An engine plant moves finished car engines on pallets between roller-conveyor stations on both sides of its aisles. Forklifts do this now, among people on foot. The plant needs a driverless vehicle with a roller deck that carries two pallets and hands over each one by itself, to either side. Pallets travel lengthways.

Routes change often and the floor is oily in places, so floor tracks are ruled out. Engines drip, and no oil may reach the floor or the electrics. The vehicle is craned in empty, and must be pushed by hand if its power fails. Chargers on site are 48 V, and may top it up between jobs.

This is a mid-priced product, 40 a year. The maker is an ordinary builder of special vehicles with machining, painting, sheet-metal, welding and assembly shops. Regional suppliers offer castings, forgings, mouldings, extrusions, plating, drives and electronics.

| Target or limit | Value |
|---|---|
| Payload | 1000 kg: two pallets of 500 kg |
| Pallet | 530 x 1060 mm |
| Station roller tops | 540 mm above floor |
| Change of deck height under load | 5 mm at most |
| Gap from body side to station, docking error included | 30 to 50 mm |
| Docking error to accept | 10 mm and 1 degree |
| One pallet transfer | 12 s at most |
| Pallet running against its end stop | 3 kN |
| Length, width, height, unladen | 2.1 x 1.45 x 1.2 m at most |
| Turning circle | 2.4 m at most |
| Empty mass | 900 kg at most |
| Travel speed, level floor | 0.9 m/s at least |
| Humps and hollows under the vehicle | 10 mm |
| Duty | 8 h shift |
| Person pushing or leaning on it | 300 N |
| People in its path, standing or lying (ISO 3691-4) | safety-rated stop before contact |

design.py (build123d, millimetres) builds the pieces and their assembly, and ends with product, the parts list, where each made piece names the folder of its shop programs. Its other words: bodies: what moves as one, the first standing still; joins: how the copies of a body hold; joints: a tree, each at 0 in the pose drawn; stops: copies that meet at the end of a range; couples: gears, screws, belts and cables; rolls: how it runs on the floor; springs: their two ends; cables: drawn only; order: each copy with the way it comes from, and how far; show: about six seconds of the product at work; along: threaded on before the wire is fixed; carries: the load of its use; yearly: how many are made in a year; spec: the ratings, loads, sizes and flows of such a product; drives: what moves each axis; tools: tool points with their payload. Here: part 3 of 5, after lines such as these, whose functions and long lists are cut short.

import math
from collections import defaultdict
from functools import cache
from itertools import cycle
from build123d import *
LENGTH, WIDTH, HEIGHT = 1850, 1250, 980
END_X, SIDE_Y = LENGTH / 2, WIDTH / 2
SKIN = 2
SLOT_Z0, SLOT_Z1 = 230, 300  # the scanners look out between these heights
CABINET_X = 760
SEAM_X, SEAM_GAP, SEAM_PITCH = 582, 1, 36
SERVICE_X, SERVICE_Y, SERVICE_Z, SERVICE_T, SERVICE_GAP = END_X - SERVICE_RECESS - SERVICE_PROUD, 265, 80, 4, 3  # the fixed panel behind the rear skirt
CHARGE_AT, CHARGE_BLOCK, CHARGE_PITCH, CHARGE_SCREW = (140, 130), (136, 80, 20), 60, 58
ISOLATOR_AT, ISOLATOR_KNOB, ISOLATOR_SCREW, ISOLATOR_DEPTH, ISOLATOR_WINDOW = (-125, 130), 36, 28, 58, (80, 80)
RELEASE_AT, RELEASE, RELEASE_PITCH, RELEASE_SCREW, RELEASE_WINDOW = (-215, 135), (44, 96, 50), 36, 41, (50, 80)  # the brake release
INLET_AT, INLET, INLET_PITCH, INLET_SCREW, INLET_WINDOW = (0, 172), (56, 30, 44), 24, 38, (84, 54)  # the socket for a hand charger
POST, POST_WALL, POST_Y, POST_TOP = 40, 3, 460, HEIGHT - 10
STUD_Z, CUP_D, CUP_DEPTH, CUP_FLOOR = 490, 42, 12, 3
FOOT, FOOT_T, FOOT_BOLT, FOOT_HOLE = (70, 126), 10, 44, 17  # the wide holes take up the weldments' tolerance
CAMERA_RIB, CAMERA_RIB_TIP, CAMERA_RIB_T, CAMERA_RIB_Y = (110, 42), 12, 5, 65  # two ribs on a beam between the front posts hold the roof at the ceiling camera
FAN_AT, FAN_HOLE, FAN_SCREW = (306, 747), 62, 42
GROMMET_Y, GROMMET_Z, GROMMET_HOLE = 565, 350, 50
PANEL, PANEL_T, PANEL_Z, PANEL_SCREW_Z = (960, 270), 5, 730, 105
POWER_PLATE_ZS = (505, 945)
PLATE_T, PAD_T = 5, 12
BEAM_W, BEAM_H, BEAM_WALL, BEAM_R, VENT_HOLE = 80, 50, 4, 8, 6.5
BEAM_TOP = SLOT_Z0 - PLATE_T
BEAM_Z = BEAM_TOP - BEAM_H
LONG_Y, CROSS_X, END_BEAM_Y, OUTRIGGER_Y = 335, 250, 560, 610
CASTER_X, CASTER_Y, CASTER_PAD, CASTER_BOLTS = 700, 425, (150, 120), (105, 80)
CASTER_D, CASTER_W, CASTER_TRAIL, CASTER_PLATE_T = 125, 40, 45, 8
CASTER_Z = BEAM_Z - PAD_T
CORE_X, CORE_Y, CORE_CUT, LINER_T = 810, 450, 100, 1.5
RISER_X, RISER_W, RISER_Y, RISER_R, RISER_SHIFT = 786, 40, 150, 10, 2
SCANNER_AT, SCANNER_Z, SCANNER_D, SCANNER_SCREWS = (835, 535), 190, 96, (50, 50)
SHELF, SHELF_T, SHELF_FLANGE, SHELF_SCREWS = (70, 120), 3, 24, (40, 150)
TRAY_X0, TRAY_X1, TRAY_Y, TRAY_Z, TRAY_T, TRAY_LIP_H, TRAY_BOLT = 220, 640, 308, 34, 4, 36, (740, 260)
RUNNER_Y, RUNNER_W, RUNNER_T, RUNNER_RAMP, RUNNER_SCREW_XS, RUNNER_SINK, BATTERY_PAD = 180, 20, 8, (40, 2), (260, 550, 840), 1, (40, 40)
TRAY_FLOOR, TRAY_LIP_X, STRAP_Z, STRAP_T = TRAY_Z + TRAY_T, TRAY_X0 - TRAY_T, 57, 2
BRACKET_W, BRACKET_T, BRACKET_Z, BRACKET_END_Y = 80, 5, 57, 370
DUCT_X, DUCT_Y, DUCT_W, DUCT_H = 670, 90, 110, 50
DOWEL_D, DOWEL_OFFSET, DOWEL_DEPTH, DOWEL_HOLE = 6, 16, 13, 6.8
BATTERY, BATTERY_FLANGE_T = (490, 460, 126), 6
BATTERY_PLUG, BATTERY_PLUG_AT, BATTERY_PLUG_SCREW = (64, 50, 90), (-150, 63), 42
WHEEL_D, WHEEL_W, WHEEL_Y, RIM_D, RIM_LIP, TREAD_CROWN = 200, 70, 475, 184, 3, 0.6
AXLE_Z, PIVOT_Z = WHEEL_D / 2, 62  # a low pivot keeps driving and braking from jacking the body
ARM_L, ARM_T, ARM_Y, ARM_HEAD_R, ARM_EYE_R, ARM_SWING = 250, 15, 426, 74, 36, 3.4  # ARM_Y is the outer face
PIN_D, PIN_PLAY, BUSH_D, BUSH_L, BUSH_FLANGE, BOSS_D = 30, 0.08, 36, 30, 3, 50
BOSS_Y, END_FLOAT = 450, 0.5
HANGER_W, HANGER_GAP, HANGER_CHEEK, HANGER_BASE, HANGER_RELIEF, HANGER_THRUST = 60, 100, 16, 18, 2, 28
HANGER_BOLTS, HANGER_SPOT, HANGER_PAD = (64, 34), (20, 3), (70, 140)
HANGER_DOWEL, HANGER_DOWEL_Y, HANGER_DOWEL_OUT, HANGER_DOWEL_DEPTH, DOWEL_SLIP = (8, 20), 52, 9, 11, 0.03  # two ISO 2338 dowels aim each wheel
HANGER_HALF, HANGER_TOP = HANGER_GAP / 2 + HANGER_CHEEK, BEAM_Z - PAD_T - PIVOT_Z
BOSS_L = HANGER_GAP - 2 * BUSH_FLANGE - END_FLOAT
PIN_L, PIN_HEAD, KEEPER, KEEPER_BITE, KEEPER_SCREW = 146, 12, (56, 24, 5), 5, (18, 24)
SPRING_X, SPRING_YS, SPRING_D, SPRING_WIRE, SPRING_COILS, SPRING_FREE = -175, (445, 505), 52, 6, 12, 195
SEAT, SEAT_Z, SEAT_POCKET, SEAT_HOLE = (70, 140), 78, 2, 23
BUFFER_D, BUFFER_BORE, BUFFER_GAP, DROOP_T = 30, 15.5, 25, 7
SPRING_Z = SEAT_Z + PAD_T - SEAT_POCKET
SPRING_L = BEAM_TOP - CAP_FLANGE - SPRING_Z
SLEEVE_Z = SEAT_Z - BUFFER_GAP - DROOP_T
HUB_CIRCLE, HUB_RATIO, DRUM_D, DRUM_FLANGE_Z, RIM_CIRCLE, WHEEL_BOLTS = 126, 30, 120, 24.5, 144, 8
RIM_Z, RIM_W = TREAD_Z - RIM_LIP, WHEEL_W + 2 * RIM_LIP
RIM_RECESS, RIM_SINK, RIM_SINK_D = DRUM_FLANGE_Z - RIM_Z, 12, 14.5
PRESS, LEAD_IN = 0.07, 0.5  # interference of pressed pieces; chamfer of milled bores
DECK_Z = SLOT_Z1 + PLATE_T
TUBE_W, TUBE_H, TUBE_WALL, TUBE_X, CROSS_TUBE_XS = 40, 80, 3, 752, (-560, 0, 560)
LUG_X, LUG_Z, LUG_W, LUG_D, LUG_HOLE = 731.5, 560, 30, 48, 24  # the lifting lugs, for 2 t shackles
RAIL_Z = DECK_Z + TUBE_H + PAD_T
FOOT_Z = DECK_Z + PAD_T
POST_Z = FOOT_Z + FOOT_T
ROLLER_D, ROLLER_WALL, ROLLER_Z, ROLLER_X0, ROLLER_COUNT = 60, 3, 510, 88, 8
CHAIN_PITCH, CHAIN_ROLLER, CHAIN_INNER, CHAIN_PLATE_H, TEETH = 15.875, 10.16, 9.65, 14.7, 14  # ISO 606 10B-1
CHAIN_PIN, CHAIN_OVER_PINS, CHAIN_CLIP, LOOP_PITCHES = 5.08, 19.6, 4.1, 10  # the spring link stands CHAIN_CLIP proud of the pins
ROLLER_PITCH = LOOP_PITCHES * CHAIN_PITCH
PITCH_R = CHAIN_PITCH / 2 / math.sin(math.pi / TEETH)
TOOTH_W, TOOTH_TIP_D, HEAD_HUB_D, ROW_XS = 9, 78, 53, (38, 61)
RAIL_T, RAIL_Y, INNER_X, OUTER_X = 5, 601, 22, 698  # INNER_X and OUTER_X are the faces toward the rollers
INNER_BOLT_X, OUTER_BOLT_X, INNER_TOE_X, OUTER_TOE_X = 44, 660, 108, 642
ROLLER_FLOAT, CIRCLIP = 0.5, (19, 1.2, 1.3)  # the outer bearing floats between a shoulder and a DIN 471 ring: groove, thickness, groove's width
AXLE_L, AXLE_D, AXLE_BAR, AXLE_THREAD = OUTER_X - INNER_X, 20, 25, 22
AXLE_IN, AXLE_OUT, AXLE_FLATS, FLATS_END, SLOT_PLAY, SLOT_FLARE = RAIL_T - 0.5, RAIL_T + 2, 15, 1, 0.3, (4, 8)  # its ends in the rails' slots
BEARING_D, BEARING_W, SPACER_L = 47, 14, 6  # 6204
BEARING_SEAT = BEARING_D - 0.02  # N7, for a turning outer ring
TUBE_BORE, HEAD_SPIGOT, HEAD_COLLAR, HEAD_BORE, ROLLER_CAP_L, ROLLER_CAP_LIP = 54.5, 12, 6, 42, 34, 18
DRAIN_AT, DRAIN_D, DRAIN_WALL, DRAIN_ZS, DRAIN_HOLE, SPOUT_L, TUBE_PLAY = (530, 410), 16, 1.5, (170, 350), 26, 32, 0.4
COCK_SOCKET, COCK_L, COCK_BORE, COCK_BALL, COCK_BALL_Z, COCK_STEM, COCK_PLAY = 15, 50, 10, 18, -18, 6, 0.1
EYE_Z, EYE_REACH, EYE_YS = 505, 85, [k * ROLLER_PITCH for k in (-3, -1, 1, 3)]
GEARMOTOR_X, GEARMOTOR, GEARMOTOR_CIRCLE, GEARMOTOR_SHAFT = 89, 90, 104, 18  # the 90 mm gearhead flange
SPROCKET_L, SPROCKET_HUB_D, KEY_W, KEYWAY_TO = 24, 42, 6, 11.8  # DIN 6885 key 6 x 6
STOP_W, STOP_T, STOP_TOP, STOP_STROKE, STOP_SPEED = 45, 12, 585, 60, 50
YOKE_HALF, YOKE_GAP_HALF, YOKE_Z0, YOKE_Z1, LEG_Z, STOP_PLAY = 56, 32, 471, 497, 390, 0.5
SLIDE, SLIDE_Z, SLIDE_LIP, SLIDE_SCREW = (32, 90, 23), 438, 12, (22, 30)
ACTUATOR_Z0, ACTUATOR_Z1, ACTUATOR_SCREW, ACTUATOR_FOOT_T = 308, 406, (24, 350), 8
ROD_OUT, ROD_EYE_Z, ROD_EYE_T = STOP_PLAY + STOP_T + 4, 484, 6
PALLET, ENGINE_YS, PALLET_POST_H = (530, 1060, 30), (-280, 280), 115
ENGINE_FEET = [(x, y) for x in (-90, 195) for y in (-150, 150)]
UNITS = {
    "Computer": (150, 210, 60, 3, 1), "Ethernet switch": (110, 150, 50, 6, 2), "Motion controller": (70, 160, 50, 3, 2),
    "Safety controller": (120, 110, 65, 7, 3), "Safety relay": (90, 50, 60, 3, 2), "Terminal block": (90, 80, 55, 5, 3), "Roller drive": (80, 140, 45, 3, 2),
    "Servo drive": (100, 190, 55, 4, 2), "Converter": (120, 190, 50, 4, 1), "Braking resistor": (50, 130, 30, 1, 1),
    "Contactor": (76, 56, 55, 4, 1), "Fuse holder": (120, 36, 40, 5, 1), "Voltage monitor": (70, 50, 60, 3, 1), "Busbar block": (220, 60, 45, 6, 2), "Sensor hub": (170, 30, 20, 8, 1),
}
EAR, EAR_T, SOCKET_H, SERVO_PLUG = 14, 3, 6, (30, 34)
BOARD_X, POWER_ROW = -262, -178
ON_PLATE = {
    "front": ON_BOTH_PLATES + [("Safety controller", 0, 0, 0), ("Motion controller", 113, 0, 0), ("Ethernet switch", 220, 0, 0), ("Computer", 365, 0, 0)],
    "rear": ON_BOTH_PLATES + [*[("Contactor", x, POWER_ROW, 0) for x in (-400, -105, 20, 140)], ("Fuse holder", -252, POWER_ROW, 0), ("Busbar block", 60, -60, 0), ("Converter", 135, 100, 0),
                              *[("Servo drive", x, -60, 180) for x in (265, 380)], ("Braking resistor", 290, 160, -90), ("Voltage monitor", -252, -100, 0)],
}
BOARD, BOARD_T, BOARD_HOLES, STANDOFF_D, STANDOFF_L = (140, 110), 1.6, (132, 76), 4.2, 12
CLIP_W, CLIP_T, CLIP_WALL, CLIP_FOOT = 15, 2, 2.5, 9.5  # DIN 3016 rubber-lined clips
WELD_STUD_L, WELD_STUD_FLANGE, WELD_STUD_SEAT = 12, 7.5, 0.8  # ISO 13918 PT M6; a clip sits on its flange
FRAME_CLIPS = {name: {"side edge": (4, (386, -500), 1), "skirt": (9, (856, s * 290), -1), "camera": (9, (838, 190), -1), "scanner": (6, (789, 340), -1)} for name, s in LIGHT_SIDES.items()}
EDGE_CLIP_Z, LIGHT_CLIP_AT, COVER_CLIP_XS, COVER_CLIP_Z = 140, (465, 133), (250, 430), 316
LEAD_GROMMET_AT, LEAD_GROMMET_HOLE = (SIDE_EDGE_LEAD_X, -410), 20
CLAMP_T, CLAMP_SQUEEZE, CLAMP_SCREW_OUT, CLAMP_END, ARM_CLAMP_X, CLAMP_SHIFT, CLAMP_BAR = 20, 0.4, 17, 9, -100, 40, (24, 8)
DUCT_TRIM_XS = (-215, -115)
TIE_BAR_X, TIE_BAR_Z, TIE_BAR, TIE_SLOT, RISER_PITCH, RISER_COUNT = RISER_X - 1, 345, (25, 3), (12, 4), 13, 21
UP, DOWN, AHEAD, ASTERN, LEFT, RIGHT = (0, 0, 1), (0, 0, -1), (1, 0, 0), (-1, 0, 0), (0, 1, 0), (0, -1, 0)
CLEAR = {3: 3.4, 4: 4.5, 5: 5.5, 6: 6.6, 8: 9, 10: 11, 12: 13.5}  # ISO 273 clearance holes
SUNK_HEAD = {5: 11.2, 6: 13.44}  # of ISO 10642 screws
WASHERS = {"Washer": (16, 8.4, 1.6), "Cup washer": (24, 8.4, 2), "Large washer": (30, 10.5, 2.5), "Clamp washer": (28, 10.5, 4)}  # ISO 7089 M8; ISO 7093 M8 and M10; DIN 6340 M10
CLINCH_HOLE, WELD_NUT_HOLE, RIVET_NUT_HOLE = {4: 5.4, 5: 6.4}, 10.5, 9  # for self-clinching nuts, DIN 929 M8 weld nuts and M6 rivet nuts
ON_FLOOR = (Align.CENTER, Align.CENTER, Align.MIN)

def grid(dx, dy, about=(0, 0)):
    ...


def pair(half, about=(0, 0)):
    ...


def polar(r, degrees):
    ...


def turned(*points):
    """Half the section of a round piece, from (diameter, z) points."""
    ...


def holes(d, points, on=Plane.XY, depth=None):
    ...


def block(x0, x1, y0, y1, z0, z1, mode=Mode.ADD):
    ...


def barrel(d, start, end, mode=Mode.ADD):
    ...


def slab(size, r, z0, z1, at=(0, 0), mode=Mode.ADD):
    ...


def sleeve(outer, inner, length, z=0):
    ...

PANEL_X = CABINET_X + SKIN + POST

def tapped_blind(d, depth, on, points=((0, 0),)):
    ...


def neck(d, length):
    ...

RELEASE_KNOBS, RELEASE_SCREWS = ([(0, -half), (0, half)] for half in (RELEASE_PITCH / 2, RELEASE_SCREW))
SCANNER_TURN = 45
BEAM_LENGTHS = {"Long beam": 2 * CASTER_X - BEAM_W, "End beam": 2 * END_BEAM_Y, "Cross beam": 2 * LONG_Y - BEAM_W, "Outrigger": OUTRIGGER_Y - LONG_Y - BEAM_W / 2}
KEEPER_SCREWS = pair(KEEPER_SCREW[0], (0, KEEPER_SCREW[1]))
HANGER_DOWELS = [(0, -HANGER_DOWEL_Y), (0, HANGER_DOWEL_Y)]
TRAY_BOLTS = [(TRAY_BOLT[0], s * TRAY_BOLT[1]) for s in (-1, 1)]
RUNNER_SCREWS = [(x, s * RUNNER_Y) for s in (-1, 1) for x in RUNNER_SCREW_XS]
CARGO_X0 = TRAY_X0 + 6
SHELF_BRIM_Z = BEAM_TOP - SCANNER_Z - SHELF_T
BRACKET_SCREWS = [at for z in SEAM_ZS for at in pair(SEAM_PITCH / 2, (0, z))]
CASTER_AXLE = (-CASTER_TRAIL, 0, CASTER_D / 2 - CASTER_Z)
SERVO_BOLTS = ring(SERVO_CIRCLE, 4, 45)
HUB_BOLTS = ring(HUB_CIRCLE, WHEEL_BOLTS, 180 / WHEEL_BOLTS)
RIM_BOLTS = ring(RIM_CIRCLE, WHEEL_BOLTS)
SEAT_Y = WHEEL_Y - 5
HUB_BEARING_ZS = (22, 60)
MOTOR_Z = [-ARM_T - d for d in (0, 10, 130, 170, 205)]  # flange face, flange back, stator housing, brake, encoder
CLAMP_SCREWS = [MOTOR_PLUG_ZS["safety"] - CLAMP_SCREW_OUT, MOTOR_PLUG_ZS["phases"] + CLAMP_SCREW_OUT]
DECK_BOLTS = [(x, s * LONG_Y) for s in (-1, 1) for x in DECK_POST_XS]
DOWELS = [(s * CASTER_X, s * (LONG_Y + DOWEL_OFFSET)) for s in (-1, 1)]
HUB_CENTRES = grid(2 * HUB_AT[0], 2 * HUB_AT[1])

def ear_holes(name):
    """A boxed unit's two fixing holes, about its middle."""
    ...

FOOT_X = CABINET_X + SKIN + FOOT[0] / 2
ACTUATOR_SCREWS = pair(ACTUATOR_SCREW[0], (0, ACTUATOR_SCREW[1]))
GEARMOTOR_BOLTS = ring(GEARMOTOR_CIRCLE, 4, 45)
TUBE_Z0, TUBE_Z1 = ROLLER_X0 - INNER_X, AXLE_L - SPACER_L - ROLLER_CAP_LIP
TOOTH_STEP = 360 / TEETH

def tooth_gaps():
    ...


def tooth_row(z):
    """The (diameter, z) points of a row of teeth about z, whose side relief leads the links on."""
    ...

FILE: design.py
@cache
def make_roller_tube():
    bore, z0, z1, a, b = ROLLER_D - 2 * ROLLER_WALL, TUBE_Z0, TUBE_Z1, HEAD_SPIGOT + 2, ROLLER_CAP_L - ROLLER_CAP_LIP + 2
    with BuildPart() as p:
        revolve(turned((TUBE_BORE + 1, z0), (ROLLER_D, z0), (ROLLER_D, z1), (TUBE_BORE + 1, z1), (TUBE_BORE, z1 - 0.5), (TUBE_BORE, z1 - b), (bore, z1 - b - 1), (bore, z0 + a + 1), (TUBE_BORE, z0 + a), (TUBE_BORE, z0 + 0.5)), Axis.Z)
    return p.part


@cache
def make_roller_cap():
    """The bearing sits in its collar, clear of the spigot that the tube squeezes."""
    z1, seat = AXLE_L - SPACER_L, TUBE_BORE + PRESS
    z0 = z1 - ROLLER_CAP_L
    with BuildPart() as p:
        revolve(turned((HEAD_BORE, z0), (seat - 1, z0), (seat, z0 + 1.5), (seat, TUBE_Z1), (ROLLER_D - 1, TUBE_Z1), (ROLLER_D - 1, z1 - 0.5), (ROLLER_D - 2, z1), (BEARING_D + 1, z1), (BEARING_SEAT, z1 - 0.5), (BEARING_SEAT, z1 - BEARING_W), (HEAD_BORE, z1 - BEARING_W)), Axis.Z)
    return p.part


CIRCLIP_Z = AXLE_L - SPACER_L + ROLLER_FLOAT


@cache
def make_roller_axle():
    """Its flats keep it from turning in the inner rail, where one bolt clamps it; the outer end floats in its slot."""
    inner, outer, end = SPACER_L + BEARING_W, AXLE_L - SPACER_L - BEARING_W - ROLLER_FLOAT, AXLE_L + AXLE_OUT
    groove = [(AXLE_D, CIRCLIP_Z), (CIRCLIP[0], CIRCLIP_Z), (CIRCLIP[0], CIRCLIP_Z + CIRCLIP[2]), (AXLE_D, CIRCLIP_Z + CIRCLIP[2])]
    with BuildPart() as p:
        revolve(turned((0, -AXLE_IN), (AXLE_D - 1, -AXLE_IN), (AXLE_D, 0.5 - AXLE_IN), (AXLE_D, inner), (AXLE_BAR, inner), (AXLE_BAR, outer), (AXLE_D, outer), *groove, (AXLE_D, end - 1), (AXLE_D - 2, end), (0, end)), Axis.Z)
        for s in (-1, 1):
            block(-AXLE_D, AXLE_D, s * AXLE_FLATS / 2, s * AXLE_D, -AXLE_IN, FLATS_END, Mode.SUBTRACT)
        tapped_blind(10, AXLE_THREAD, Plane((0, 0, -AXLE_IN), z_dir=DOWN))
    return p.part


@cache
def make_roller_spacer():
    return sleeve(AXLE_D + 7, AXLE_D + 0.2, SPACER_L)


@cache
def make_circlip():
    bore, t, _ = CIRCLIP
    with BuildPart() as p:
        with BuildSketch():
            Circle(bore / 2 + 2.6)
            with Locations(*pair(3, (0, bore / 2 + 1.5))):
                Circle(2.2)
            Circle(bore / 2, mode=Mode.SUBTRACT)
            Rectangle(2, bore, align=(Align.CENTER, Align.MIN), mode=Mode.SUBTRACT)
        extrude(amount=t)
    return p.part


@cache
def make_bearing_inner():
    with BuildPart() as p:
        add(sleeve(28.6, AXLE_D, BEARING_W))
        chamfer(p.edges().filter_by(GeomType.CIRCLE).group_by(SortBy.RADIUS)[0], 1)
    return p.part


@cache
def make_bearing_outer():
    with BuildPart() as p:
        add(sleeve(BEARING_D, 28.7, BEARING_W))
        chamfer(p.edges().filter_by(GeomType.CIRCLE).group_by(SortBy.RADIUS)[-1], 1)
    return p.part


@cache
def make_chain_loop():
    """Runs round two sprockets, at the origin and one roller pitch along +y; its spring link's clip is on +z."""
    wrap = [polar(PITCH_R, 180 + k * TOOTH_STEP) for k in range(TEETH // 2)] + [Vector(PITCH_R, k * CHAIN_PITCH) for k in range(LOOP_PITCHES)]
    pins = wrap + [Vector(0, ROLLER_PITCH) - pin for pin in wrap]
    links = [Location((a + b) / 2, math.degrees(math.atan2((b - a).Y, (b - a).X))) for a, b in zip(pins, pins[1:] + pins[:1])]
    with BuildPart() as p:
        for side in (-1, 1):
            for layer in (0, 1):
                with BuildSketch(Plane.XY.offset(side * (CHAIN_INNER / 2 + 1.6 * layer))):
                    with Locations(*links[layer::2]):
                        SlotCenterToCenter(CHAIN_PITCH, CHAIN_PLATE_H - 1.5 * layer)
                extrude(amount=side * 1.6)
        with Locations(*pins):
            Cylinder(CHAIN_ROLLER / 2, CHAIN_INNER)
            Cylinder(CHAIN_PIN / 2, CHAIN_OVER_PINS)
        joining = TEETH // 2 + 4
        with Locations(*pins[joining:joining + 2]):
            Cylinder(CHAIN_PIN / 2, CHAIN_OVER_PINS / 2 + CHAIN_CLIP, align=ON_FLOOR)
        with BuildSketch(Plane.XY.offset(CHAIN_OVER_PINS / 2)):
            with Locations(links[joining]):
                SlotCenterToCenter(CHAIN_PITCH, CHAIN_ROLLER)
        extrude(amount=1.2)
    return p.part


# ================================================================ Lane drive; z = 0 is the gearhead's face, +z runs along its shaft
SPROCKET_END = GEARMOTOR_X - ROW_XS[1] + TOOTH_W / 2  # the sprocket's hub faces the gearhead
GEARMOTOR_PLUG = (0, 0, -204)


@cache
def make_gearmotor():
    with BuildPart() as p:
        slab((GEARMOTOR, GEARMOTOR), 6, -65, 0)
        slab((GEARMOTOR, GEARMOTOR), 22, -150, -65)
        barrel(78, (0, 0, -150), (0, 0, -192))
        barrel(40, (0, 0, 0), (0, 0, 4))
        barrel(20, (0, 0, -192), GEARMOTOR_PLUG)
        revolve(turned((0, 4), (GEARMOTOR_SHAFT + 0.1, 4), (GEARMOTOR_SHAFT + 0.1, -19.9), (56, -19.9), (56, -35.1), (GEARMOTOR_SHAFT + 0.1, -35.1), (GEARMOTOR_SHAFT + 0.1, -51), (0, -51)), Axis.Z, mode=Mode.SUBTRACT)
        holes(8, GEARMOTOR_BOLTS, depth=16)
    return p.part


@cache
def make_gearmotor_shaft():
    end = SPROCKET_END
    with BuildPart() as p:
        revolve(turned((0, -50), (GEARMOTOR_SHAFT, -50), (GEARMOTOR_SHAFT, -35), (54, -35), (54, -20), (GEARMOTOR_SHAFT, -20), (GEARMOTOR_SHAFT, end - 1), (GEARMOTOR_SHAFT - 2, end), (0, end)), Axis.Z)
        block(0, KEYWAY_TO - 0.3, 0.02 - KEY_W / 2, KEY_W / 2 - 0.02, end - SPROCKET_L, end - 2)
    return p.part


SET_SCREW_Z = (TOOTH_W + SPROCKET_L) / 2


@cache
def make_drive_sprocket():
    bore = GEARMOTOR_SHAFT + 0.02
    with BuildPart() as p:
        revolve(turned((0, 0), *tooth_row(TOOTH_W / 2), (SPROCKET_HUB_D, TOOTH_W), (SPROCKET_HUB_D, SPROCKET_L - 1), (SPROCKET_HUB_D - 2, SPROCKET_L), (0, SPROCKET_L)), Axis.Z)
        extrude(tooth_gaps(), amount=TOOTH_W, dir=UP, mode=Mode.SUBTRACT)
        revolve(turned((0, 0), (bore + 1, 0), (bore, 0.5), (bore, SPROCKET_L - 0.5), (bore + 1, SPROCKET_L), (0, SPROCKET_L)), Axis.Z, mode=Mode.SUBTRACT)
        block(0, KEYWAY_TO, -KEY_W / 2, KEY_W / 2, 0, SPROCKET_L, Mode.SUBTRACT)
        barrel(6, (SPROCKET_HUB_D / 2, 0, SET_SCREW_Z), (KEYWAY_TO - 1, 0, SET_SCREW_Z), Mode.SUBTRACT)
    return p.part


# ================================================================ Pallet stops; x is across the lane, y is the product's z, z = 0 is the end plate's inner face
@cache
def make_stop_blade():
    half = [(YOKE_GAP_HALF, YOKE_Z0), (YOKE_GAP_HALF, LEG_Z), (YOKE_HALF, LEG_Z), (YOKE_HALF, YOKE_Z1), (STOP_W / 2, YOKE_Z1), (STOP_W / 2, STOP_TOP)]
    with BuildPart() as p:
        with BuildSketch(Plane.XY.offset(STOP_PLAY)) as outline:
            Polygon(*half, *[(-x, y) for x, y in half[::-1]], align=None)
            fillet(outline.vertices(), 6)
        extrude(amount=STOP_T)
        with Locations(Plane((0, ROD_EYE_Z, STOP_PLAY), z_dir=DOWN)):
            CounterSinkHole(CLEAR[6] / 2, SUNK_HEAD[6] / 2, counter_sink_angle=90)
    return p.part


@cache
def make_stop_slide():
    """x = 0 is its inner edge; the rebate takes one leg of the blade."""
    w, h, t = SLIDE
    with BuildPart() as p:
        Box(w, h, t, align=(Align.MIN, Align.CENTER, Align.MIN))
        block(0, SLIDE_LIP + STOP_PLAY, -h / 2, h / 2, 0, STOP_T + 2 * STOP_PLAY, Mode.SUBTRACT)
        holes(CLEAR[6], [(SLIDE_SCREW[0], s * SLIDE_SCREW[1]) for s in (-1, 1)])
    return p.part


PISTON_Z = ACTUATOR_Z1 - 16
ACTUATOR_PLUG = (0, ACTUATOR_Z1 - 22, 73)


@cache
def make_stop_actuator():
    with BuildPart() as p:
        block(-18, 18, ACTUATOR_Z0, ACTUATOR_Z1, 0, 32)
        block(-18, 18, ACTUATOR_Z0, ACTUATOR_Z0 + 20, 32, 68)
        barrel(34, (0, ACTUATOR_Z0 + 20, 50), (0, ACTUATOR_Z1 - 6, 50))
        barrel(10, (*ACTUATOR_PLUG[:2], 60), ACTUATOR_PLUG)
        slab((2 * ACTUATOR_SCREW[0] + 12, 24), 4, 0, ACTUATOR_FOOT_T, (0, ACTUATOR_SCREW[1]))
        barrel(20.1, (0, PISTON_Z - STOP_STROKE, ROD_OUT), (0, PISTON_Z + 10, ROD_OUT), Mode.SUBTRACT)
        barrel(12.1, (0, PISTON_Z, ROD_OUT), (0, ACTUATOR_Z1, ROD_OUT), Mode.SUBTRACT)
        holes(5, ACTUATOR_SCREWS)
    return p.part


EYE_FACE = STOP_PLAY + STOP_T


@cache
def make_actuator_rod():
    with BuildPart() as p:
        barrel(20, (0, PISTON_Z, ROD_OUT), (0, PISTON_Z + 10, ROD_OUT))
        barrel(12, (0, PISTON_Z, ROD_OUT), (0, YOKE_Z0 - 1.5, ROD_OUT))
        slab((16, 24), 3, EYE_FACE, EYE_FACE + ROD_EYE_T, (0, ROD_EYE_Z - 4))
        holes(6, [(0, ROD_EYE_Z)])
    return p.part


@cache
def make_pallet_eye():
    """z = 0 is the outer rail's outer face; it looks up at the pallet, along +y, from between two rollers and clear of the guide."""
    with BuildPart() as p:
        revolve(turned((0, -EYE_REACH - 8), (16, -EYE_REACH - 8), (16, -RAIL_T - 4), (24, -RAIL_T - 4), (24, -RAIL_T), (18, -RAIL_T), (18, 14), (12, 14), (12, 22), (0, 22)), Axis.Z)
        barrel(10, (0, 6, -EYE_REACH), (0, 8, -EYE_REACH), Mode.SUBTRACT)
    return p.part


# ================================================================ Electrics
def sockets(name):
    """The tops of a boxed unit's sockets, row by row."""
    w, l, h, across, rows = UNITS[name]
    step = min(22, (l - 16) / rows) if name != "Busbar block" else 36
    return [((i - (across - 1) / 2) * (w - 6) / across, 12 - l / 2 + j * step if rows > 1 or l > 60 else 0, h + SOCKET_H) for j in range(rows) for i in range(across)]


def boxed_unit(name, fins=0):
    w, l, h, across, rows = UNITS[name]
    with BuildPart() as p:
        slab((w, l), 4, 0, h)
        slab((min(w - 10, 40), l + 2 * EAR), 4, 0, EAR_T)
        with Locations(*[(x, y, h) for x, y, _ in sockets(name)]):
            Box(min(16, (w - 6) / across - 3), 14, SOCKET_H, align=ON_FLOOR)
        if fins:
            with Locations((0, 8 + 11 * rows, h - 4)), GridLocations(w / (fins + 1), 0, fins, 1):
                Box(w / fins / 2, l - 26 - 22 * rows, 8, mode=Mode.SUBTRACT)
        holes(CLEAR[4], ear_holes(name))
    return p.part


@cache
def make_computer():
    return boxed_unit("Computer", 10)


@cache
def make_ethernet_switch():
    return boxed_unit("Ethernet switch")


@cache
def make_motion_controller():
    return boxed_unit("Motion controller")


@cache
def make_safety_controller():
    return boxed_unit("Safety controller")


@cache
def make_safety_relay():
    return boxed_unit("Safety relay")


@cache
def make_terminal_block():
    return boxed_unit("Terminal block")


@cache
def make_roller_drive():
    return boxed_unit("Roller drive", 5)


@cache
def make_servo_drive():
    end = UNITS["Servo drive"][1] / 2
    with BuildPart() as p:
        add(boxed_unit("Servo drive", 7))
        for x in (-SERVO_PLUG[0], SERVO_PLUG[0]):
            barrel(20, (x, end, SERVO_PLUG[1]), (x, end + SOCKET_H, SERVO_PLUG[1]))
    return p.part


@cache
def make_converter():
    return boxed_unit("Converter", 8)


@cache
def make_braking_resistor():
    return boxed_unit("Braking resistor", 4)


@cache
def make_contactor():
    return boxed_unit("Contactor")


@cache
def make_fuse_holder():
    return boxed_unit("Fuse holder")


@cache
def make_voltage_monitor():
    return boxed_unit("Voltage monitor")


@cache
def make_busbar_block():
    return boxed_unit("Busbar block")


@cache
def make_sensor_hub():
    return boxed_unit("Sensor hub")


PANEL_SCREWS = grid(2 * POST_Y, 2 * PANEL_SCREW_Z)
BOARD_SCREWS = grid(*BOARD_HOLES, (BOARD_X, 0))

def cabinet_plate(name, z0, z1):
    with BuildPart() as p:
        slab((PANEL[0], z1 - z0), 8, -PANEL_T, 0, (0, (z0 + z1) / 2 - PANEL_Z))
        holes(CLEAR[6], PANEL_SCREWS)
        holes(4, [Vector(x, y) + Vector(at).rotate(Axis.Z, turn) for unit, x, y, turn in ON_PLATE[name] for at in ear_holes(unit)])
        holes(STANDOFF_D, BOARD_SCREWS)
    return p.part


@cache
def make_electrical_plate():
    return cabinet_plate("front", PANEL_Z - PANEL[1] / 2, PANEL_Z + PANEL[1] / 2)


@cache
def make_power_plate():
    return cabinet_plate("rear", *POWER_PLATE_ZS)


@cache
def make_io_board():
    with BuildPart() as p:
        Box(*BOARD, BOARD_T, align=ON_FLOOR)
        holes(3.2, grid(*BOARD_HOLES))
    return p.part


BATTERY_FACE = CARGO_X0 + BATTERY[0]
BATTERY_SOCKET = Plane((BATTERY_FACE, *BATTERY_PLUG_AT), x_dir=UP, z_dir=AHEAD)
BATTERY_PLUG_SCREWS, PLUG_NOSE = pair(BATTERY_PLUG_SCREW), (52, 36, 20)


@cache
def make_battery():
    l, w, h = BATTERY
    with BuildPart() as p:
        slab((l, w), 8, 0, h, (CARGO_X0 + l / 2, 0))
        block(BATTERY_FACE - 20, TRAY_BOLT[0] + 18, -TRAY_BOLT[1] - 18, TRAY_BOLT[1] + 18, 0, BATTERY_FLANGE_T)
        with BuildSketch(BATTERY_SOCKET):
            RectangleRounded(PLUG_NOSE[0] + 0.4, PLUG_NOSE[1] + 0.4, 4)
        extrude(amount=-PLUG_NOSE[2] - 1, mode=Mode.SUBTRACT)
        holes(4, BATTERY_PLUG_SCREWS, BATTERY_SOCKET, 9)
        block(BATTERY_FACE, BATTERY_FACE + 36, -70, 70, 34, 46)
        block(BATTERY_FACE, BATTERY_FACE + 26, -60, 60, 34, 46, Mode.SUBTRACT)
        holes(CLEAR[8], TRAY_BOLTS)
    return p.part


@cache
def make_battery_plug():
    """z = 0 is the battery's face; its leads leave along -y."""
    with BuildPart() as p:
        slab(BATTERY_PLUG[:2], 8, 0, BATTERY_PLUG[2])
        slab((2 * BATTERY_PLUG_SCREW + 14, 24), 4, 0, EAR_T)
        slab(PLUG_NOSE[:2], 4, -PLUG_NOSE[2], 0)
        chamfer(p.edges().group_by(Axis.Z)[0], 1)
        holes(CLEAR[4], BATTERY_PLUG_SCREWS)
    return p.part


# ================================================================ The load: two engines on a pallet, about the middle of the pallet's underside
PALLET_TOP = PALLET[2] + PALLET_POST_H


@cache
def make_pallet():
    with BuildPart() as p:
        slab(PALLET[:2], 25, 0, PALLET[2])
        for x, y in [(u, v + middle) for middle in ENGINE_YS for u, v in ENGINE_FEET]:
            revolve(Pos(x, y) * turned((0, PALLET[2]), (40, PALLET[2]), (40, PALLET[2] + 30), (26, PALLET[2] + 38), (26, PALLET_TOP), (12, PALLET_TOP), (12, PALLET_TOP + 12), (0, PALLET_TOP + 12)), Axis((x, y, 0), UP))
    return p.part


def lofted(rows):
    """An engine part through rows of z, length, width, corner radius and shift along x."""
    sections = []
    for z, l, w, r, x in rows:
        with BuildSketch(Plane.XY.offset(z)) as section:
            with Locations((x, 0)):
                RectangleRounded(l, w, r)
        sections.append(section.sketch)
    loft(sections, ruled=True)


@cache
def make_engine_sump():
    with BuildPart() as p:
        lofted([(PALLET[2] + 14, 250, 190, 40, 40), (PALLET_TOP - 25, 300, 240, 30, 30), (PALLET_TOP, 350, 256, 20, 10)])
    return p.part


CRANK_Z, BLOCK_Z, HEAD_Z = PALLET_TOP + 95, PALLET_TOP + 180, 690


@cache
def make_engine_crankcase():
    with BuildPart() as p:
        lofted([(PALLET_TOP, 400, 280, 16, 0), (CRANK_Z, 400, 290, 16, 0), (BLOCK_Z, 400, 230, 16, 0)])
        block(-195, 212, -168, 168, PALLET_TOP, PALLET_TOP + 20)
        for x in range(-160, 161, 80):
            block(x - 8, x + 8, -156, 156, PALLET_TOP + 20, CRANK_Z + 15)
        block(-228, -200, -95, 95, PALLET_TOP + 20, HEAD_Z - 30)  # timing case
        block(-228, -195, -95, 95, PALLET_TOP + 20, BLOCK_Z)
        barrel(140, (-228, 0, CRANK_Z), (-258, 0, CRANK_Z))  # crank pulley
        barrel(115, (-275, -125, BLOCK_Z + 70), (-200, -125, BLOCK_Z + 70))  # alternator
        barrel(90, (-228, 20, BLOCK_Z + 180), (-262, 20, BLOCK_Z + 180))  # water pump
        barrel(80, (60, -120, CRANK_Z + 25), (60, -205, CRANK_Z + 25))  # oil filter
        holes(12.5, ENGINE_FEET, Plane.XY.offset(PALLET_TOP), 14)
    return p.part


@cache
def make_engine_block():
    with BuildPart() as p:
        lofted([(BLOCK_Z, 398, 226, 16, 0), (BLOCK_Z + 170, 398, 190, 24, 0), (BLOCK_Z + 200, 398, 250, 24, 0), (HEAD_Z + 20, 398, 250, 24, 0)])
        barrel(290, (214, 0, CRANK_Z), (244, 0, CRANK_Z))  # flywheel
        block(190, 216, -100, 100, BLOCK_Z, BLOCK_Z + 50)
        barrel(110, (-170, -175, BLOCK_Z + 175), (190, -175, BLOCK_Z + 175))  # intake plenum, with a runner to each cylinder
        for x in (-135, -45, 45, 135):
            with BuildLine(Plane.YZ.offset(x)) as runner:
                ThreePointArc((-180, BLOCK_Z + 190), (-190, HEAD_Z - 60), (-110, HEAD_Z - 25))
            with BuildSketch(Plane(runner.line @ 0, z_dir=runner.line % 0)):
                Circle(27)
            sweep(path=runner.line)
        block(-160, 160, 110, 205, BLOCK_Z + 120, HEAD_Z - 70)  # exhaust shield
        barrel(70, (190, -60, HEAD_Z - 70), (275, -60, HEAD_Z - 70))  # water outlet
    return p.part


@cache
def make_engine_cover():
    with BuildPart() as p:
        lofted([(HEAD_Z + 20, 400, 244, 24, 0), (HEAD_Z + 55, 384, 224, 30, 0), (HEAD_Z + 72, 340, 170, 30, 0)])
        for x in (-135, -45, 45, 135):
            slab((40, 70), 10, HEAD_Z + 60, HEAD_Z + 88, (x, 0))  # ignition coils
        barrel(55, (-100, -68, HEAD_Z + 50), (-100, -68, HEAD_Z + 100))  # filler cap
    return p.part


# ================================================================ Standard fasteners; every screw in metal goes in with medium thread locker
def screw(d, length, head, key):
    """A screw from its head's half section, with a hexagon socket `key` across."""
    top = head[-1][1]
    with BuildPart() as p:
        revolve(turned((0, -length), (d - 1, -length), (d, 0.5 - length), *head, (0, top)), Axis.Z)
        with BuildSketch(Plane.XY.offset(top)):
            RegularPolygon(key / 2, 6, major_radius=False)
        extrude(amount=-0.4 * d, mode=Mode.SUBTRACT)
    return p.part


@cache
def make_cap_screw(d, length):
    across, key = {3: (5.5, 2.5), 4: (7, 3), 5: (8.5, 4), 6: (10, 5), 8: (13, 6), 10: (16, 8), 12: (18, 10)}[d]
    return screw(d, length, [(d, 0), (across, 0), (across, 0.9 * d), (0.9 * across, d)], key)


@cache
def make_button_screw(d, length):
    across, h, key = {4: (7.6, 2.2, 2.5), 5: (9.5, 2.75, 3), 6: (10.5, 3.3, 4), 8: (14, 4.4, 5)}[d]
    return screw(d, length, [(d, 0), (across, 0), (across, 0.15 * h), (0.85 * across, 0.55 * h), (0.45 * across, h)], key)


@cache
def make_sunk_screw(d, length):
    return screw(d, length, [(d, -0.62 * d), (SUNK_HEAD[d], 0)], d - 2)


@cache
def make_set_screw(d, length):
    return screw(d, length, [(d, 0)], d / 2)


@cache
def make_hex_bolt(d, length):
    across, h = {8: (13, 5.3), 10: (16, 6.4), 12: (18, 7.5)}[d]
    with BuildPart() as p:
        with BuildSketch():
            RegularPolygon(across / 2, 6, major_radius=False)
        extrude(amount=h)
        neck(d, length)
    return p.part


@cache
def make_bond_nut():
    with BuildPart() as p:
        with BuildSketch():
            RegularPolygon(5, 6, major_radius=False)
        extrude(amount=5.2)
        Hole(3)
    return p.part


@cache
def make_flange_nut():
    with BuildPart() as p:
        with BuildSketch():
            RegularPolygon(5, 6, major_radius=False)
        extrude(amount=6)
        Cylinder(7.1, 1.1, align=ON_FLOOR)
        Hole(3)
    return p.part


@cache
def make_weld_stud():
    with BuildPart() as p:
        revolve(turned((0, 0), (WELD_STUD_FLANGE, 0), (WELD_STUD_FLANGE, WELD_STUD_SEAT), (6, WELD_STUD_SEAT), (6, WELD_STUD_L - 0.5), (5, WELD_STUD_L), (0, WELD_STUD_L)), Axis.Z)
    return p.part


@cache
def make_panel_nut(d):
    with BuildPart() as p:
        with BuildSketch():
            RegularPolygon((d + 6) / 2, 6, major_radius=False)
        extrude(amount=4)
        Hole(d / 2)
    return p.part


@cache
def make_clinch_nut(d):
    across = {4: 7.9, 5: 8.7}[d]
    with BuildPart() as p:
        revolve(turned((d, -0.9), (CLINCH_HOLE[d], -0.9), (CLINCH_HOLE[d], 0), (across, 0), (across, 2), (d, 2)), Axis.Z)
    return p.part


@cache
def make_weld_nut():
    with BuildPart() as p:
        with BuildSketch():
            RegularPolygon(7, 6, major_radius=False)
        extrude(amount=5.6)
        neck(WELD_NUT_HOLE - 0.1, 0.9)
        Hole(4)
    return p.part


@cache
def make_rivet_nut():
    # Its flush head and the fold that setting raises behind the wall are left out
    with BuildPart() as p:
        revolve(turned((7, 0), (RIVET_NUT_HOLE, 0), (RIVET_NUT_HOLE, -12), (6, -12), (6, -4), (7, -4)), Axis.Z)
    return p.part


@cache
def make_washer():
    return sleeve(*WASHERS["Washer"])


@cache
def make_cup_washer():
    return sleeve(*WASHERS["Cup washer"])


@cache
def make_large_washer():
    return sleeve(*WASHERS["Large washer"])


@cache
def make_clamp_washer():
    return sleeve(*WASHERS["Clamp washer"])


@cache
def make_dowel():
    return sleeve(DOWEL_D, 0, 16)


@cache
def make_hanger_dowel():
    return sleeve(HANGER_DOWEL[0], 0, HANGER_DOWEL[1])


@cache
def make_standoff():
    return sleeve(STANDOFF_D, 3, STANDOFF_L)


# ================================================================ Where each copy goes, what holds it, and in which order it is put in
PLACES, BODIES = defaultdict(list), defaultdict(list, frame=[])
JOINS, JOINTS, STOPS, COUPLES, SPRINGS, DRIVES, WHEELS, ORDER = [], [], [], [], [], [], [], []
ENDS = {"front": Location(), "rear": Rot(0, 0, 180)}  # the rear half is the front half turned round
SIDES = {"left": 1, "right": -1}


def at(origin, z=UP, x=None):
    return Location(Plane(origin, x_dir=x, z_dir=z))


def spot(place, point=(0, 0, 0)):
    return (place * Pos(*point)).position


def way(place, direction=UP):
    return [round(v, 4) + 0 for v in spot(place, direction) - spot(place)]


def put(piece, *places, body="frame"):
    first = len(PLACES[piece]) + 1
    PLACES[piece] += places
    names = [f"{piece}-{first + k}" for k in range(len(places))]
    BODIES[body] += names
    return names


def step(names, side=None, travel=0, **more):
    return [{"put": names, **({"from": list(side), "travel": travel} if side else {}), **more}]


def group(name, steps):
    ORDER.append({"group": name, "steps": steps})
    return ["@" + name]


def join(how, names, *others):
    JOINS.extend([name, other, how] for name in names for other in others)
    return names


def screws(piece, place, points, z=0, body="frame", sunk=0):
    """The step that drives screws at points of the place's x-y plane, heads toward its +z."""
    return step(put(piece, *[place * Pos(x, y, z) for x, y in points], body=body), way(place), int(piece.split("x")[-1]) + 2 + sunk)


def hinge(name, on, place, **more):
    JOINTS.append({"name": name, "type": "hinge", "on": on, "moves": name, "at": list(spot(place)), "axis": way(place), **more})


FLIP = Rot(180, 0, 0)


def fixed_nuts(piece, how, host, place, points, z=0):
    """The step that fixes nuts for good to a sheet or a tube's wall, from the place's +z."""
    return step(join(how, put(piece, *[place * Pos(x, y, z) for x, y in points]), host), way(place), 14 if how == "crimp" else 5)


def washed_screws(piece, washer, place, points, z=0):
    return step(put(washer, *[place * Pos(x, y, z) for x, y in points]), way(place), 10) + screws(piece, place, points, z + WASHERS[washer][2])


def line_risers(plate, x, z):
    return step(join("snap", put("Edge trim", *[end * Pos(x, 0, z) for end in ENDS.values()]), plate), UP, 12)


def panel_fitting(piece, place, thread, length, nut_out=None):
    """A fitting goes in from outside, and its nut follows from behind."""
    steps = step(put(piece, place), way(place), length + 2)
    nut = put(f"Panel nut M{thread}", place * Pos(0, 0, -SKIN) * FLIP)
    behind = Vector(way(place, DOWN))
    return steps + (step(nut, path=[list(behind * (length + 2)), list(nut_out)]) if nut_out else step(nut, behind, length + 2))


def weld_studs(host, places):
    return step(join("weld", put("Weld stud", *places), host), way(places[0]), 10)


def flange_nuts(places, z):
    return put("Flange nut", *[place * Pos(0, 0, z) for place in places])


def clips_on_studs(host, places):
    studs = weld_studs(host, [place * Pos(0, 0, -WELD_STUD_SEAT) for place in places])
    return studs + step(put("Cable clip D4", *places), way(places[0]), WELD_STUD_L + 2) + step(flange_nuts(places, CLIP_T), way(places[0]), WELD_STUD_L + 2)


def weld_base():
    """MIG fillet welds in a jig, with the plate upside down."""
    plate, = put("Base plate", Pos(0, 0, BEAM_TOP))
    middle, both = BEAM_Z + BEAM_H / 2, (-1, 1)
    across = lambda x, y: at((x, y, middle), RIGHT, AHEAD)
    longs = join("weld", put("Long beam", *[at((0, s * LONG_Y, middle), AHEAD, LEFT) for s in both]), plate)
    ends = join("weld", put("End beam", *[across(s * CASTER_X, 0) for s in both]), plate, *longs)
    crosses = join("weld", put("Cross beam", *[across(s * CROSS_X, 0) for s in both]), plate, *longs)
    riggers, pads = [], []
    for s, long_beam in zip(both, longs):
        riggers += join("weld", put("Outrigger", *[across(x, s * (OUTRIGGER_Y - BEAM_LENGTHS["Outrigger"] / 2)) for x in (-CROSS_X, CROSS_X)]), plate, long_beam)
        pads += join("weld", put("Hanger pad", Pos(ARM_L, s * BOSS_Y, BEAM_Z - PAD_T)), riggers[-1])
    for s, end_beam in zip(both, ends):
        pads += join("weld", put("Caster pad", *[Pos(s * CASTER_X, y, CASTER_Z) for y in (-CASTER_Y, CASTER_Y)]), end_beam)
    caps = join("weld", put("Spring cap", *[Pos(SPRING_X, s * y, BEAM_TOP) for s in both for y in SPRING_YS]), plate)
    seams = [end * Pos(x, SKIN - SIDE_Y) for end in ENDS.values() for x in (-SEAM_X, SEAM_X)]
    backings = [Pos(0, SKIN - SIDE_Y)] + [Pos(END_X - SKIN, y) * Rot(0, 0, 90) for y in (-BRACKET_END_Y, BRACKET_END_Y)]
    brackets = join("weld", put("Skirt bracket", *seams, *[end * b for end in ENDS.values() for b in backings]), plate)
    brackets += join("weld", put("Service panel", ENDS["rear"]), plate)
    tray = join("weld", put("Tray", Location()), *longs)
    battery_pads = join("weld", put("Battery pad", *[Pos(x, y, TRAY_FLOOR) for x, y in TRAY_BOLTS]), *tray)
    posts = join("weld", put("Deck post", *[at((x, y, SLOT_Z0), UP, (0, y, 0)) for x, y in DECK_BOLTS]), plate)
    steps = step([plate]) + step(longs, DOWN, 60) + step(ends, DOWN, 60) + step(crosses, DOWN, 60) + step(riggers, DOWN, 60)
    pipes = join("weld", put("Drain pipe", *[end * Pos(*DRAIN_AT, DRAIN_ZS[0]) for end in ENDS.values()]), plate)
    steps += step(caps + brackets, DOWN, 80) + step(pads, DOWN, 120) + step(tray, DOWN, 140) + step(battery_pads, UP, 20) + step(posts, UP, 20) + step(pipes, UP, 70)
    for seam, bracket in zip(seams, brackets):
        steps += fixed_nuts("Weld nut", "weld", bracket, seam * at((0, BRACKET_T, 0), LEFT, ASTERN), BRACKET_SCREWS)
    ducts = join("weld", put("Cable duct", *[Pos(0, s * DUCT_Y, SLOT_Z0) for s in both]), plate)
    steps += step(ducts, UP, 80)
    for end in ENDS.values():
        steps += step(join("weld", put("Slot liner", end * Pos(0, 0, SLOT_Z0)), plate), UP, 80)
    dowels = join("press", put("Dowel", Pos(*DOWELS[0], SLOT_Z1 - 12)), posts[0]) + join("press", put("Dowel", Pos(*DOWELS[1], SLOT_Z1 - 12)), posts[-1])
    for s, pad, duct in zip(both, pads, ducts):
        steps += step(join("press", put("Hanger dowel", *[Pos(ARM_L + x, s * BOSS_Y + y, BEAM_Z - PAD_T - HANGER_DOWEL_OUT) for x, y in HANGER_DOWELS]), pad), DOWN, 20)
        steps += step(join("clamp", put("Duct trim", *[Pos(DUCT_TRIM_XS[0], s * DUCT_Y + k * (DUCT_W - LINER_T) / 2, SLOT_Z0 + DUCT_H) for k in both]), duct), UP, 15)
    steps += step(join("snap", put("Lead grommet", *[end * Pos(*LEAD_GROMMET_AT, BEAM_TOP) for end in ENDS.values()]), plate), UP, 12)
    return steps + step(dowels, UP, 20) + line_risers(plate, RISER_X - RISER_SHIFT, BEAM_TOP)


def frame_clip(name, which):
    d, centre, side = FRAME_CLIPS[name][which]
    return ENDS[name] * at((*centre, BEAM_TOP), DOWN, (side, 0, 0)), d


def fit_underside():
    steps = []
    for name, end in ENDS.items():
        for which in FRAME_CLIPS[name]:
            place, d = frame_clip(name, which)
            steps += step(put(f"Cable clip D{d}", place), DOWN, 20) + screws("Button screw M6x8", place, [(0, 0)], CLIP_T)
        # The cock's cutting ring bites into the pipe. With the side skirt off, a can stands under it.
        pipe, drain, place = f"Drain pipe-{list(ENDS).index(name) + 1}", f"{name} drain", end * Pos(*DRAIN_AT, DRAIN_ZS[0])
        stem = place * at((0, 0, COCK_BALL_Z), LEFT, AHEAD)
        cock = join("crimp", put("Drain cock", place), pipe) + put("Cock ball", stem, body=drain)
        steps += step(cock, DOWN, COCK_SOCKET + 5)
        hinge(drain, "frame", stem, range=[0, 90], holds_by=cock)
    return steps


SCANNER = Pos(*SCANNER_AT, SCANNER_Z) * Rot(0, 0, SCANNER_TURN)


def fit_caster(number, x, y):
    place, swivel, wheel = Pos(x, y, CASTER_Z), f"caster {number}", f"caster wheel {number}"
    axle = place * at(CASTER_AXLE, LEFT, AHEAD)
    wheels = put("Caster wheel", *[axle * Pos(0, 0, s * (CASTER_W / 2 + 2.5)) for s in (-1, 1)], body=wheel)
    hinge(swivel, "frame", place)
    hinge(wheel, swivel, axle)
    WHEELS.append([wheel, wheels[0]])
    steps = step(put("Caster plate", place) + put("Caster fork", place, body=swivel) + wheels, DOWN, 140)
    over_wheels, in_the_open = grid(*CASTER_BOLTS)[:2], grid(*CASTER_BOLTS)[2:]
    steps += step(put("Hex bolt M12x20", *[place * FLIP * Pos(*bolt, CASTER_PLATE_T) for bolt in over_wheels]), path=[[0, 0, -21], [-80, 0, 0]])
    return steps + screws("Hex bolt M12x20", place * FLIP, in_the_open, CASTER_PLATE_T)


def hub_place(s):
    return at((0, s * ARM_Y, AXLE_Z), (0, s, 0), AHEAD)


BEAM_CLAMP_X, BEAM_CLAMP_Z = BEAM_W / 2 - CROSS_X + CLAMP_T, BEAM_Z + BEAM_H / 2


def fit_clamp(place, body="frame"):
    halves = step(put("Cable clamp", place, body=body), way(place, LEFT), 10) + step(put("Cable clamp", place * FLIP, body=body), way(place, LEFT), 10)
    return halves + screws("Cap screw M5x45", place * at((0, CLAMP_T, 0), LEFT, AHEAD), [(x, 0) for x in CLAMP_SCREWS], body=body)


def fit_drive(side):
    s, arm, wheel, rotor = SIDES[side], f"{side} arm", f"{side} wheel", f"{side} rotor"
    hub, out, inward = hub_place(s), (0, s, 0), (0, -s, 0)
    pivot = lambda y, facing=s: at((ARM_L, s * y, PIVOT_Z), (0, facing, 0), (-facing, 0, 0))

    plate = put("Arm plate", at((0, s * ARM_Y + ARM_T * (s < 0), AXLE_Z), RIGHT, AHEAD), body=arm)
    boss = join("weld", put("Pivot boss", at((ARM_L, s * BOSS_Y, PIVOT_Z), out, AHEAD), body=arm), *plate)
    seat = join("weld", put("Spring seat", at((SPRING_X, s * SEAT_Y, SEAT_Z), UP, (s, 0, 0)), body=arm), *plate)
    bar = join("weld", put("Clamp bar", at((ARM_CLAMP_X, s * ARM_Y, AXLE_Z - CLAMP_T), UP, out), body=arm), *plate)
    steps = step(plate) + step(boss, out, 30) + step(seat, UP, 20) + step(bar, inward, 20)
    for k in (-1, 1):
        steps += step(join("press", put("Pivot bush", pivot(BOSS_Y + k * BOSS_L / 2, k * s), body=arm), *boss), (0, k * s, 0), BUSH_L + 2)
    steps += step(put("Grease nipple", at((ARM_L + BOSS_D / 2, s * BOSS_Y, PIVOT_Z), AHEAD), body=arm), AHEAD, 8)

    rim = put("Wheel rim", hub, body=wheel)
    tread = join("overmould", put("Wheel tread", hub, body=wheel), *rim)
    bearings = [hub * Pos(0, 0, z) for z in HUB_BEARING_ZS]
    drum, sun = put("Hub drum", hub, body=wheel), put("Hub sun", hub, body=rotor)
    gearbox = put("Hub carrier", hub, body=arm) + put("Hub bearing inner", *bearings, body=arm) + put("Hub bearing outer", *bearings, body=wheel) + put("Hub seal", hub, body=wheel) + drum + sun
    stator, shaft = put("Drive stator", hub, body=arm), put("Drive rotor", hub, body=rotor)
    motor = [name for piece in ("Drive motor", "Drive brake", "Drive encoder") for name in put(piece, hub, body=arm)] + stator + shaft
    steps += step(gearbox, out, 10) + screws("Cap screw M8x25", hub * FLIP, HUB_BOLTS, ARM_T, arm)
    steps += step(motor, inward, 40) + screws("Cap screw M6x20", hub * FLIP, SERVO_BOLTS, -MOTOR_Z[1], arm)
    # The tread is cast onto the rim.
    steps += step(group(wheel, step(rim) + step(tread, in_place="poured")), out, 80) + screws("Cap screw M8x60", hub, RIM_BOLTS, RIM_Z + RIM_W - RIM_SINK, wheel)
    built = group(arm, steps + fit_clamp(at((ARM_CLAMP_X, s * ARM_Y, AXLE_Z), (s, 0, 0), out), arm))

    steps = fit_clamp(at((BEAM_CLAMP_X, s * (ARM_Y - CLAMP_SHIFT), BEAM_CLAMP_Z), (0, 0, -s), out))
    steps += step(put("Arm hanger", at((ARM_L, s * BOSS_Y, PIVOT_Z), (s, 0, 0), out)), DOWN, 140)
    steps += screws("Cap screw M10x25", FLIP, grid(*HANGER_BOLTS[::-1], (ARM_L, -s * BOSS_Y)), HANGER_BASE - HANGER_SPOT[1] - HANGER_TOP - PIVOT_Z)

    # Each spring stands round a sleeve. A jack lifts the arm against the springs until the long screws catch; these end its droop.
    rods = [(SPRING_X, s * y) for y in SPRING_YS]
    for x, y in rods:
        tube = put("Spring sleeve", Pos(x, y, SLEEVE_Z))
        bump = join("press", put("Bump stop", Pos(x, y, SPRING_Z + BUFFER_GAP)), *tube)
        spring = put("Suspension spring", Pos(x, y, SPRING_Z))
        SPRINGS.append({"copy": spring[0], "from": ["frame", [x, y, SPRING_Z + SPRING_L]], "to": [arm, [x, y, SPRING_Z]]})
        steps += step(group(f"sleeve {y}", step(tube) + step(bump, UP, 90)), DOWN, 170) + step(spring, DOWN, 190)
    droops = put("Droop stop", *[Pos(x, y, SLEEVE_Z) for x, y in rods])
    face = pivot(BOSS_Y + HANGER_HALF)
    steps += step(built, DOWN, 150) + step(put("Pivot pin", face), out, PIN_L) + step(put("Keeper plate", face), AHEAD, 60) + screws("Cap screw M6x16", face, KEEPER_SCREWS, KEEPER[2])
    steps += step(droops, DOWN, 25) + step(put("Large washer", *[Pos(x, y, SLEEVE_Z - 2.5) for x, y in rods]), DOWN, 25)
    steps += screws("Cap screw M10x180", FLIP, [(x, -y) for x, y in rods], 2.5 - SLEEVE_Z)

    axis = at((0, s * WHEEL_Y, AXLE_Z), LEFT)
    hinge(arm, "frame", at((ARM_L, s * BOSS_Y, PIVOT_Z), LEFT), range=[-ARM_SWING, ARM_SWING])
    hinge(wheel, arm, axis)
    hinge(rotor, arm, at((0, s * (ARM_Y + MOTOR_Z[2] / 2), AXLE_Z), LEFT))
    STOPS.extend([{"joint": arm, "at": ARM_SWING, "between": seat + bump}, {"joint": arm, "at": -ARM_SWING, "between": seat + droops[1:]}])
    COUPLES.append({"follows": rotor, "drive": wheel, "ratio": -HUB_RATIO, "between": sun + drum, "unit": True})
    # 3.2 N m rated and 8 N m peak at 3000 rpm, through 30:1 at about 90%.
    DRIVES.append({"joint": wheel, "by": stator + shaft, "rated": 85, "peak": 210, "speed": 600, "brake": True})
    WHEELS.append([wheel, tread[0]])
    return steps


def fit_unit(name, place):
    return step(put(name, place), way(place), 80) + screws("Cap screw M4x8", place, ear_holes(name), EAR_T)


BATTERY_PLACE = Pos(0, 0, TRAY_FLOOR + RUNNER_T)
PLUG_PLACE = BATTERY_PLACE * Location(BATTERY_SOCKET)


def on_service_panel(point):
    return ENDS["rear"] * at((SERVICE_X, *point), AHEAD, LEFT)


def fit_service_panel():
    steps, charger = [], on_service_panel(CHARGE_AT)
    for piece, point, fixings in (("Isolator", ISOLATOR_AT, pair(ISOLATOR_SCREW)), ("Brake release", RELEASE_AT, RELEASE_SCREWS), ("Charging socket", INLET_AT, pair(INLET_SCREW))):
        steps += step(put(piece, on_service_panel(point)), AHEAD, 30) + screws("Button screw M5x12", on_service_panel(point), fixings)
    steps += step(put("Charging block", charger) + put("Charging contact", *[charger * Pos(x, 0) for x, _ in pair(CHARGE_PITCH / 2)]), ASTERN, 30)
    return steps + screws("Button screw M5x12", charger * FLIP, pair(CHARGE_SCREW), SERVICE_T)


def fit_trays():
    steps = step(put("Battery runner", *[at((0, s * RUNNER_Y, TRAY_FLOOR), RIGHT, AHEAD) for s in (-1, 1)]), UP, 20) + screws("Sunk screw M5x12", BATTERY_PLACE, RUNNER_SCREWS, -RUNNER_SINK)
    steps += step(put("Battery", BATTERY_PLACE), AHEAD, 720) + screws("Cap screw M8x16", BATTERY_PLACE, TRAY_BOLTS, BATTERY_FLANGE_T)
    steps += step(put("Battery plug", PLUG_PLACE), AHEAD, 25) + screws("Cap screw M4x8", PLUG_PLACE, BATTERY_PLUG_SCREWS, EAR_T)
    for name, end in ENDS.items():
        seat = end * SCANNER
        scanner = step(put("Scanner shelf", seat)) + step(put("Safety scanner", seat), UP, 50) + screws("Cap screw M5x10", seat * FLIP, grid(*SCANNER_SCREWS), SHELF_T)
        steps += step(group(f"{name} scanner", scanner), DOWN, 115) + screws("Cap screw M5x8", seat * FLIP, grid(*SHELF_SCREWS), -SHELF_BRIM_Z)
    eyelet = at((TRAY_LIP_X, 0, STRAP_Z), ASTERN, RIGHT)
    return steps + step(put("Antistatic strap", eyelet), ASTERN, 10) + screws("Cap screw M4x6", eyelet, [(0, 0)], STRAP_T)


def fit_deck():
    """A MIG weldment, dowelled and bolted to the posts."""
    plate, = put("Deck plate", Pos(0, 0, SLOT_Z1))
    middle = DECK_Z + TUBE_H / 2
    longs = join("weld", put("Long tube", *[at((0, s * LONG_Y, middle), AHEAD, LEFT) for s in (-1, 1)]), plate)
    crosses = join("weld", put("Cross tube", *[at((x, 0, middle), RIGHT, AHEAD) for x in CROSS_TUBE_XS]), plate, *longs)
    pads = join("weld", put("Cabinet pad", *[Pos(x, y, DECK_Z) for x, y in grid(2 * FOOT_X, 2 * POST_Y)]), plate)
    for s, tube in zip((-1, 1), longs):
        pads += join("weld", put("Rail pad", *[Pos(k * x, s * LONG_Y, RAIL_Z - PAD_T) for k in (-1, 1) for x in (INNER_BOLT_X, OUTER_BOLT_X)]), tube)
        # The four lugs lift the empty vehicle, on upright slings from a spreader frame.
        pads += join("weld", put("Lifting lug", *[at((x, s * (LONG_Y - (TUBE_W + PAD_T) / 2), LUG_Z), RIGHT, AHEAD) for x in (-LUG_X, LUG_X)]), tube, plate)
    steps = step([plate]) + step(longs, UP, 20) + step(crosses, UP, 90) + step(pads, UP, 100) + line_risers(plate, RISER_X, SLOT_Z1)
    steps = step(group("deck", steps), UP, DRAIN_ZS[1] - SLOT_Z1 + 10)
    steps += screws("Cap screw M12x25", Location(), DECK_BOLTS, DECK_Z + TUBE_WALL, sunk=TUBE_H)
    for x, y in HUB_CENTRES:
        steps += fit_unit("Sensor hub", Pos(x, y, DECK_Z))
    return steps


def on_side(x, z):
    return at((x, -SIDE_Y, z), RIGHT, AHEAD)


def on_end(point, x=END_X):
    return at((x, *point), AHEAD, LEFT)


BEHIND_SIDE, BEHIND_END = at((0, SKIN - SIDE_Y, 0), LEFT, ASTERN), at((END_X - SKIN, 0, 0), ASTERN, RIGHT)


def fit_housing(name):
    """A cabinet's wall and posts are TIG welded and bolted to the deck."""
    end, outward = ENDS[name], way(ENDS[name], AHEAD)
    wall, = put(f"{name.title()} cabinet wall", end)
    steps = step([wall]) + fixed_nuts("Clinch nut M4", "press", wall, end * on_end(FAN_AT, CABINET_X + SKIN), pair(FAN_SCREW))
    posts = join("weld", put("Cabinet post", *[end * Pos(PANEL_X - POST / 2, y, POST_Z) for y in (-POST_Y, POST_Y)]), wall)
    for y, post in zip((-POST_Y, POST_Y), posts):
        steps += step([post], outward, 170) + step(join("weld", put("Post foot", end * Pos(FOOT_X, y, FOOT_Z)), post), DOWN, 30)
        steps += step(join("weld", put("Door stud", end * on_end((y, STUD_Z), PANEL_X)), post), outward, 130)
        steps += fixed_nuts("Rivet nut", "crimp", post, end * on_end((y, PANEL_Z), PANEL_X), [(0, -PANEL_SCREW_Z), (0, PANEL_SCREW_Z)])
    steps += step(join("weld", put("Tie bar", end * on_end((0, TIE_BAR_Z), TIE_BAR_X)), *posts), outward, 150)
    if name == "front":
        bearer = join("weld", put("Camera beam", at((PANEL_X - POST / 2, 0, POST_TOP - POST / 2), RIGHT, AHEAD)), wall, *posts)
        ribs = join("weld", put("Camera rib", *[at((PANEL_X, y, HEIGHT - SKIN), RIGHT, AHEAD) for y in (-CAMERA_RIB_Y, CAMERA_RIB_Y)]), wall, *bearer)
        steps += step(bearer, outward, 170) + step(ribs, DOWN, 50)
    steps = step(group(f"{name} cabinet", steps), UP, 110)
    feet = [(FOOT_X, y + k * FOOT_BOLT) for y in (-POST_Y, POST_Y) for k in (-1, 1)]
    steps += step(put("Clamp washer", *[end * Pos(x, y, POST_Z) for x, y in feet]), outward, 140) + screws("Cap screw M10x25", end, feet, POST_Z + WASHERS["Clamp washer"][2])
    fan = end * at((CABINET_X, *FAN_AT), ASTERN, LEFT)
    steps += step(put("Filter fan", fan), way(fan), 30) + screws("Button screw M4x8", fan, pair(FAN_SCREW), 4)
    return steps + step(join("snap", put("Grommet", *[end * at((CABINET_X, y, GROMMET_Z), ASTERN, LEFT) for y in (-GROMMET_Y, GROMMET_Y)]), wall), way(fan), 10)


def cover_clip(end, x):
    return end * BEHIND_SIDE * Pos(-x, COVER_CLIP_Z, WELD_STUD_SEAT) * Rot(0, 0, 90)
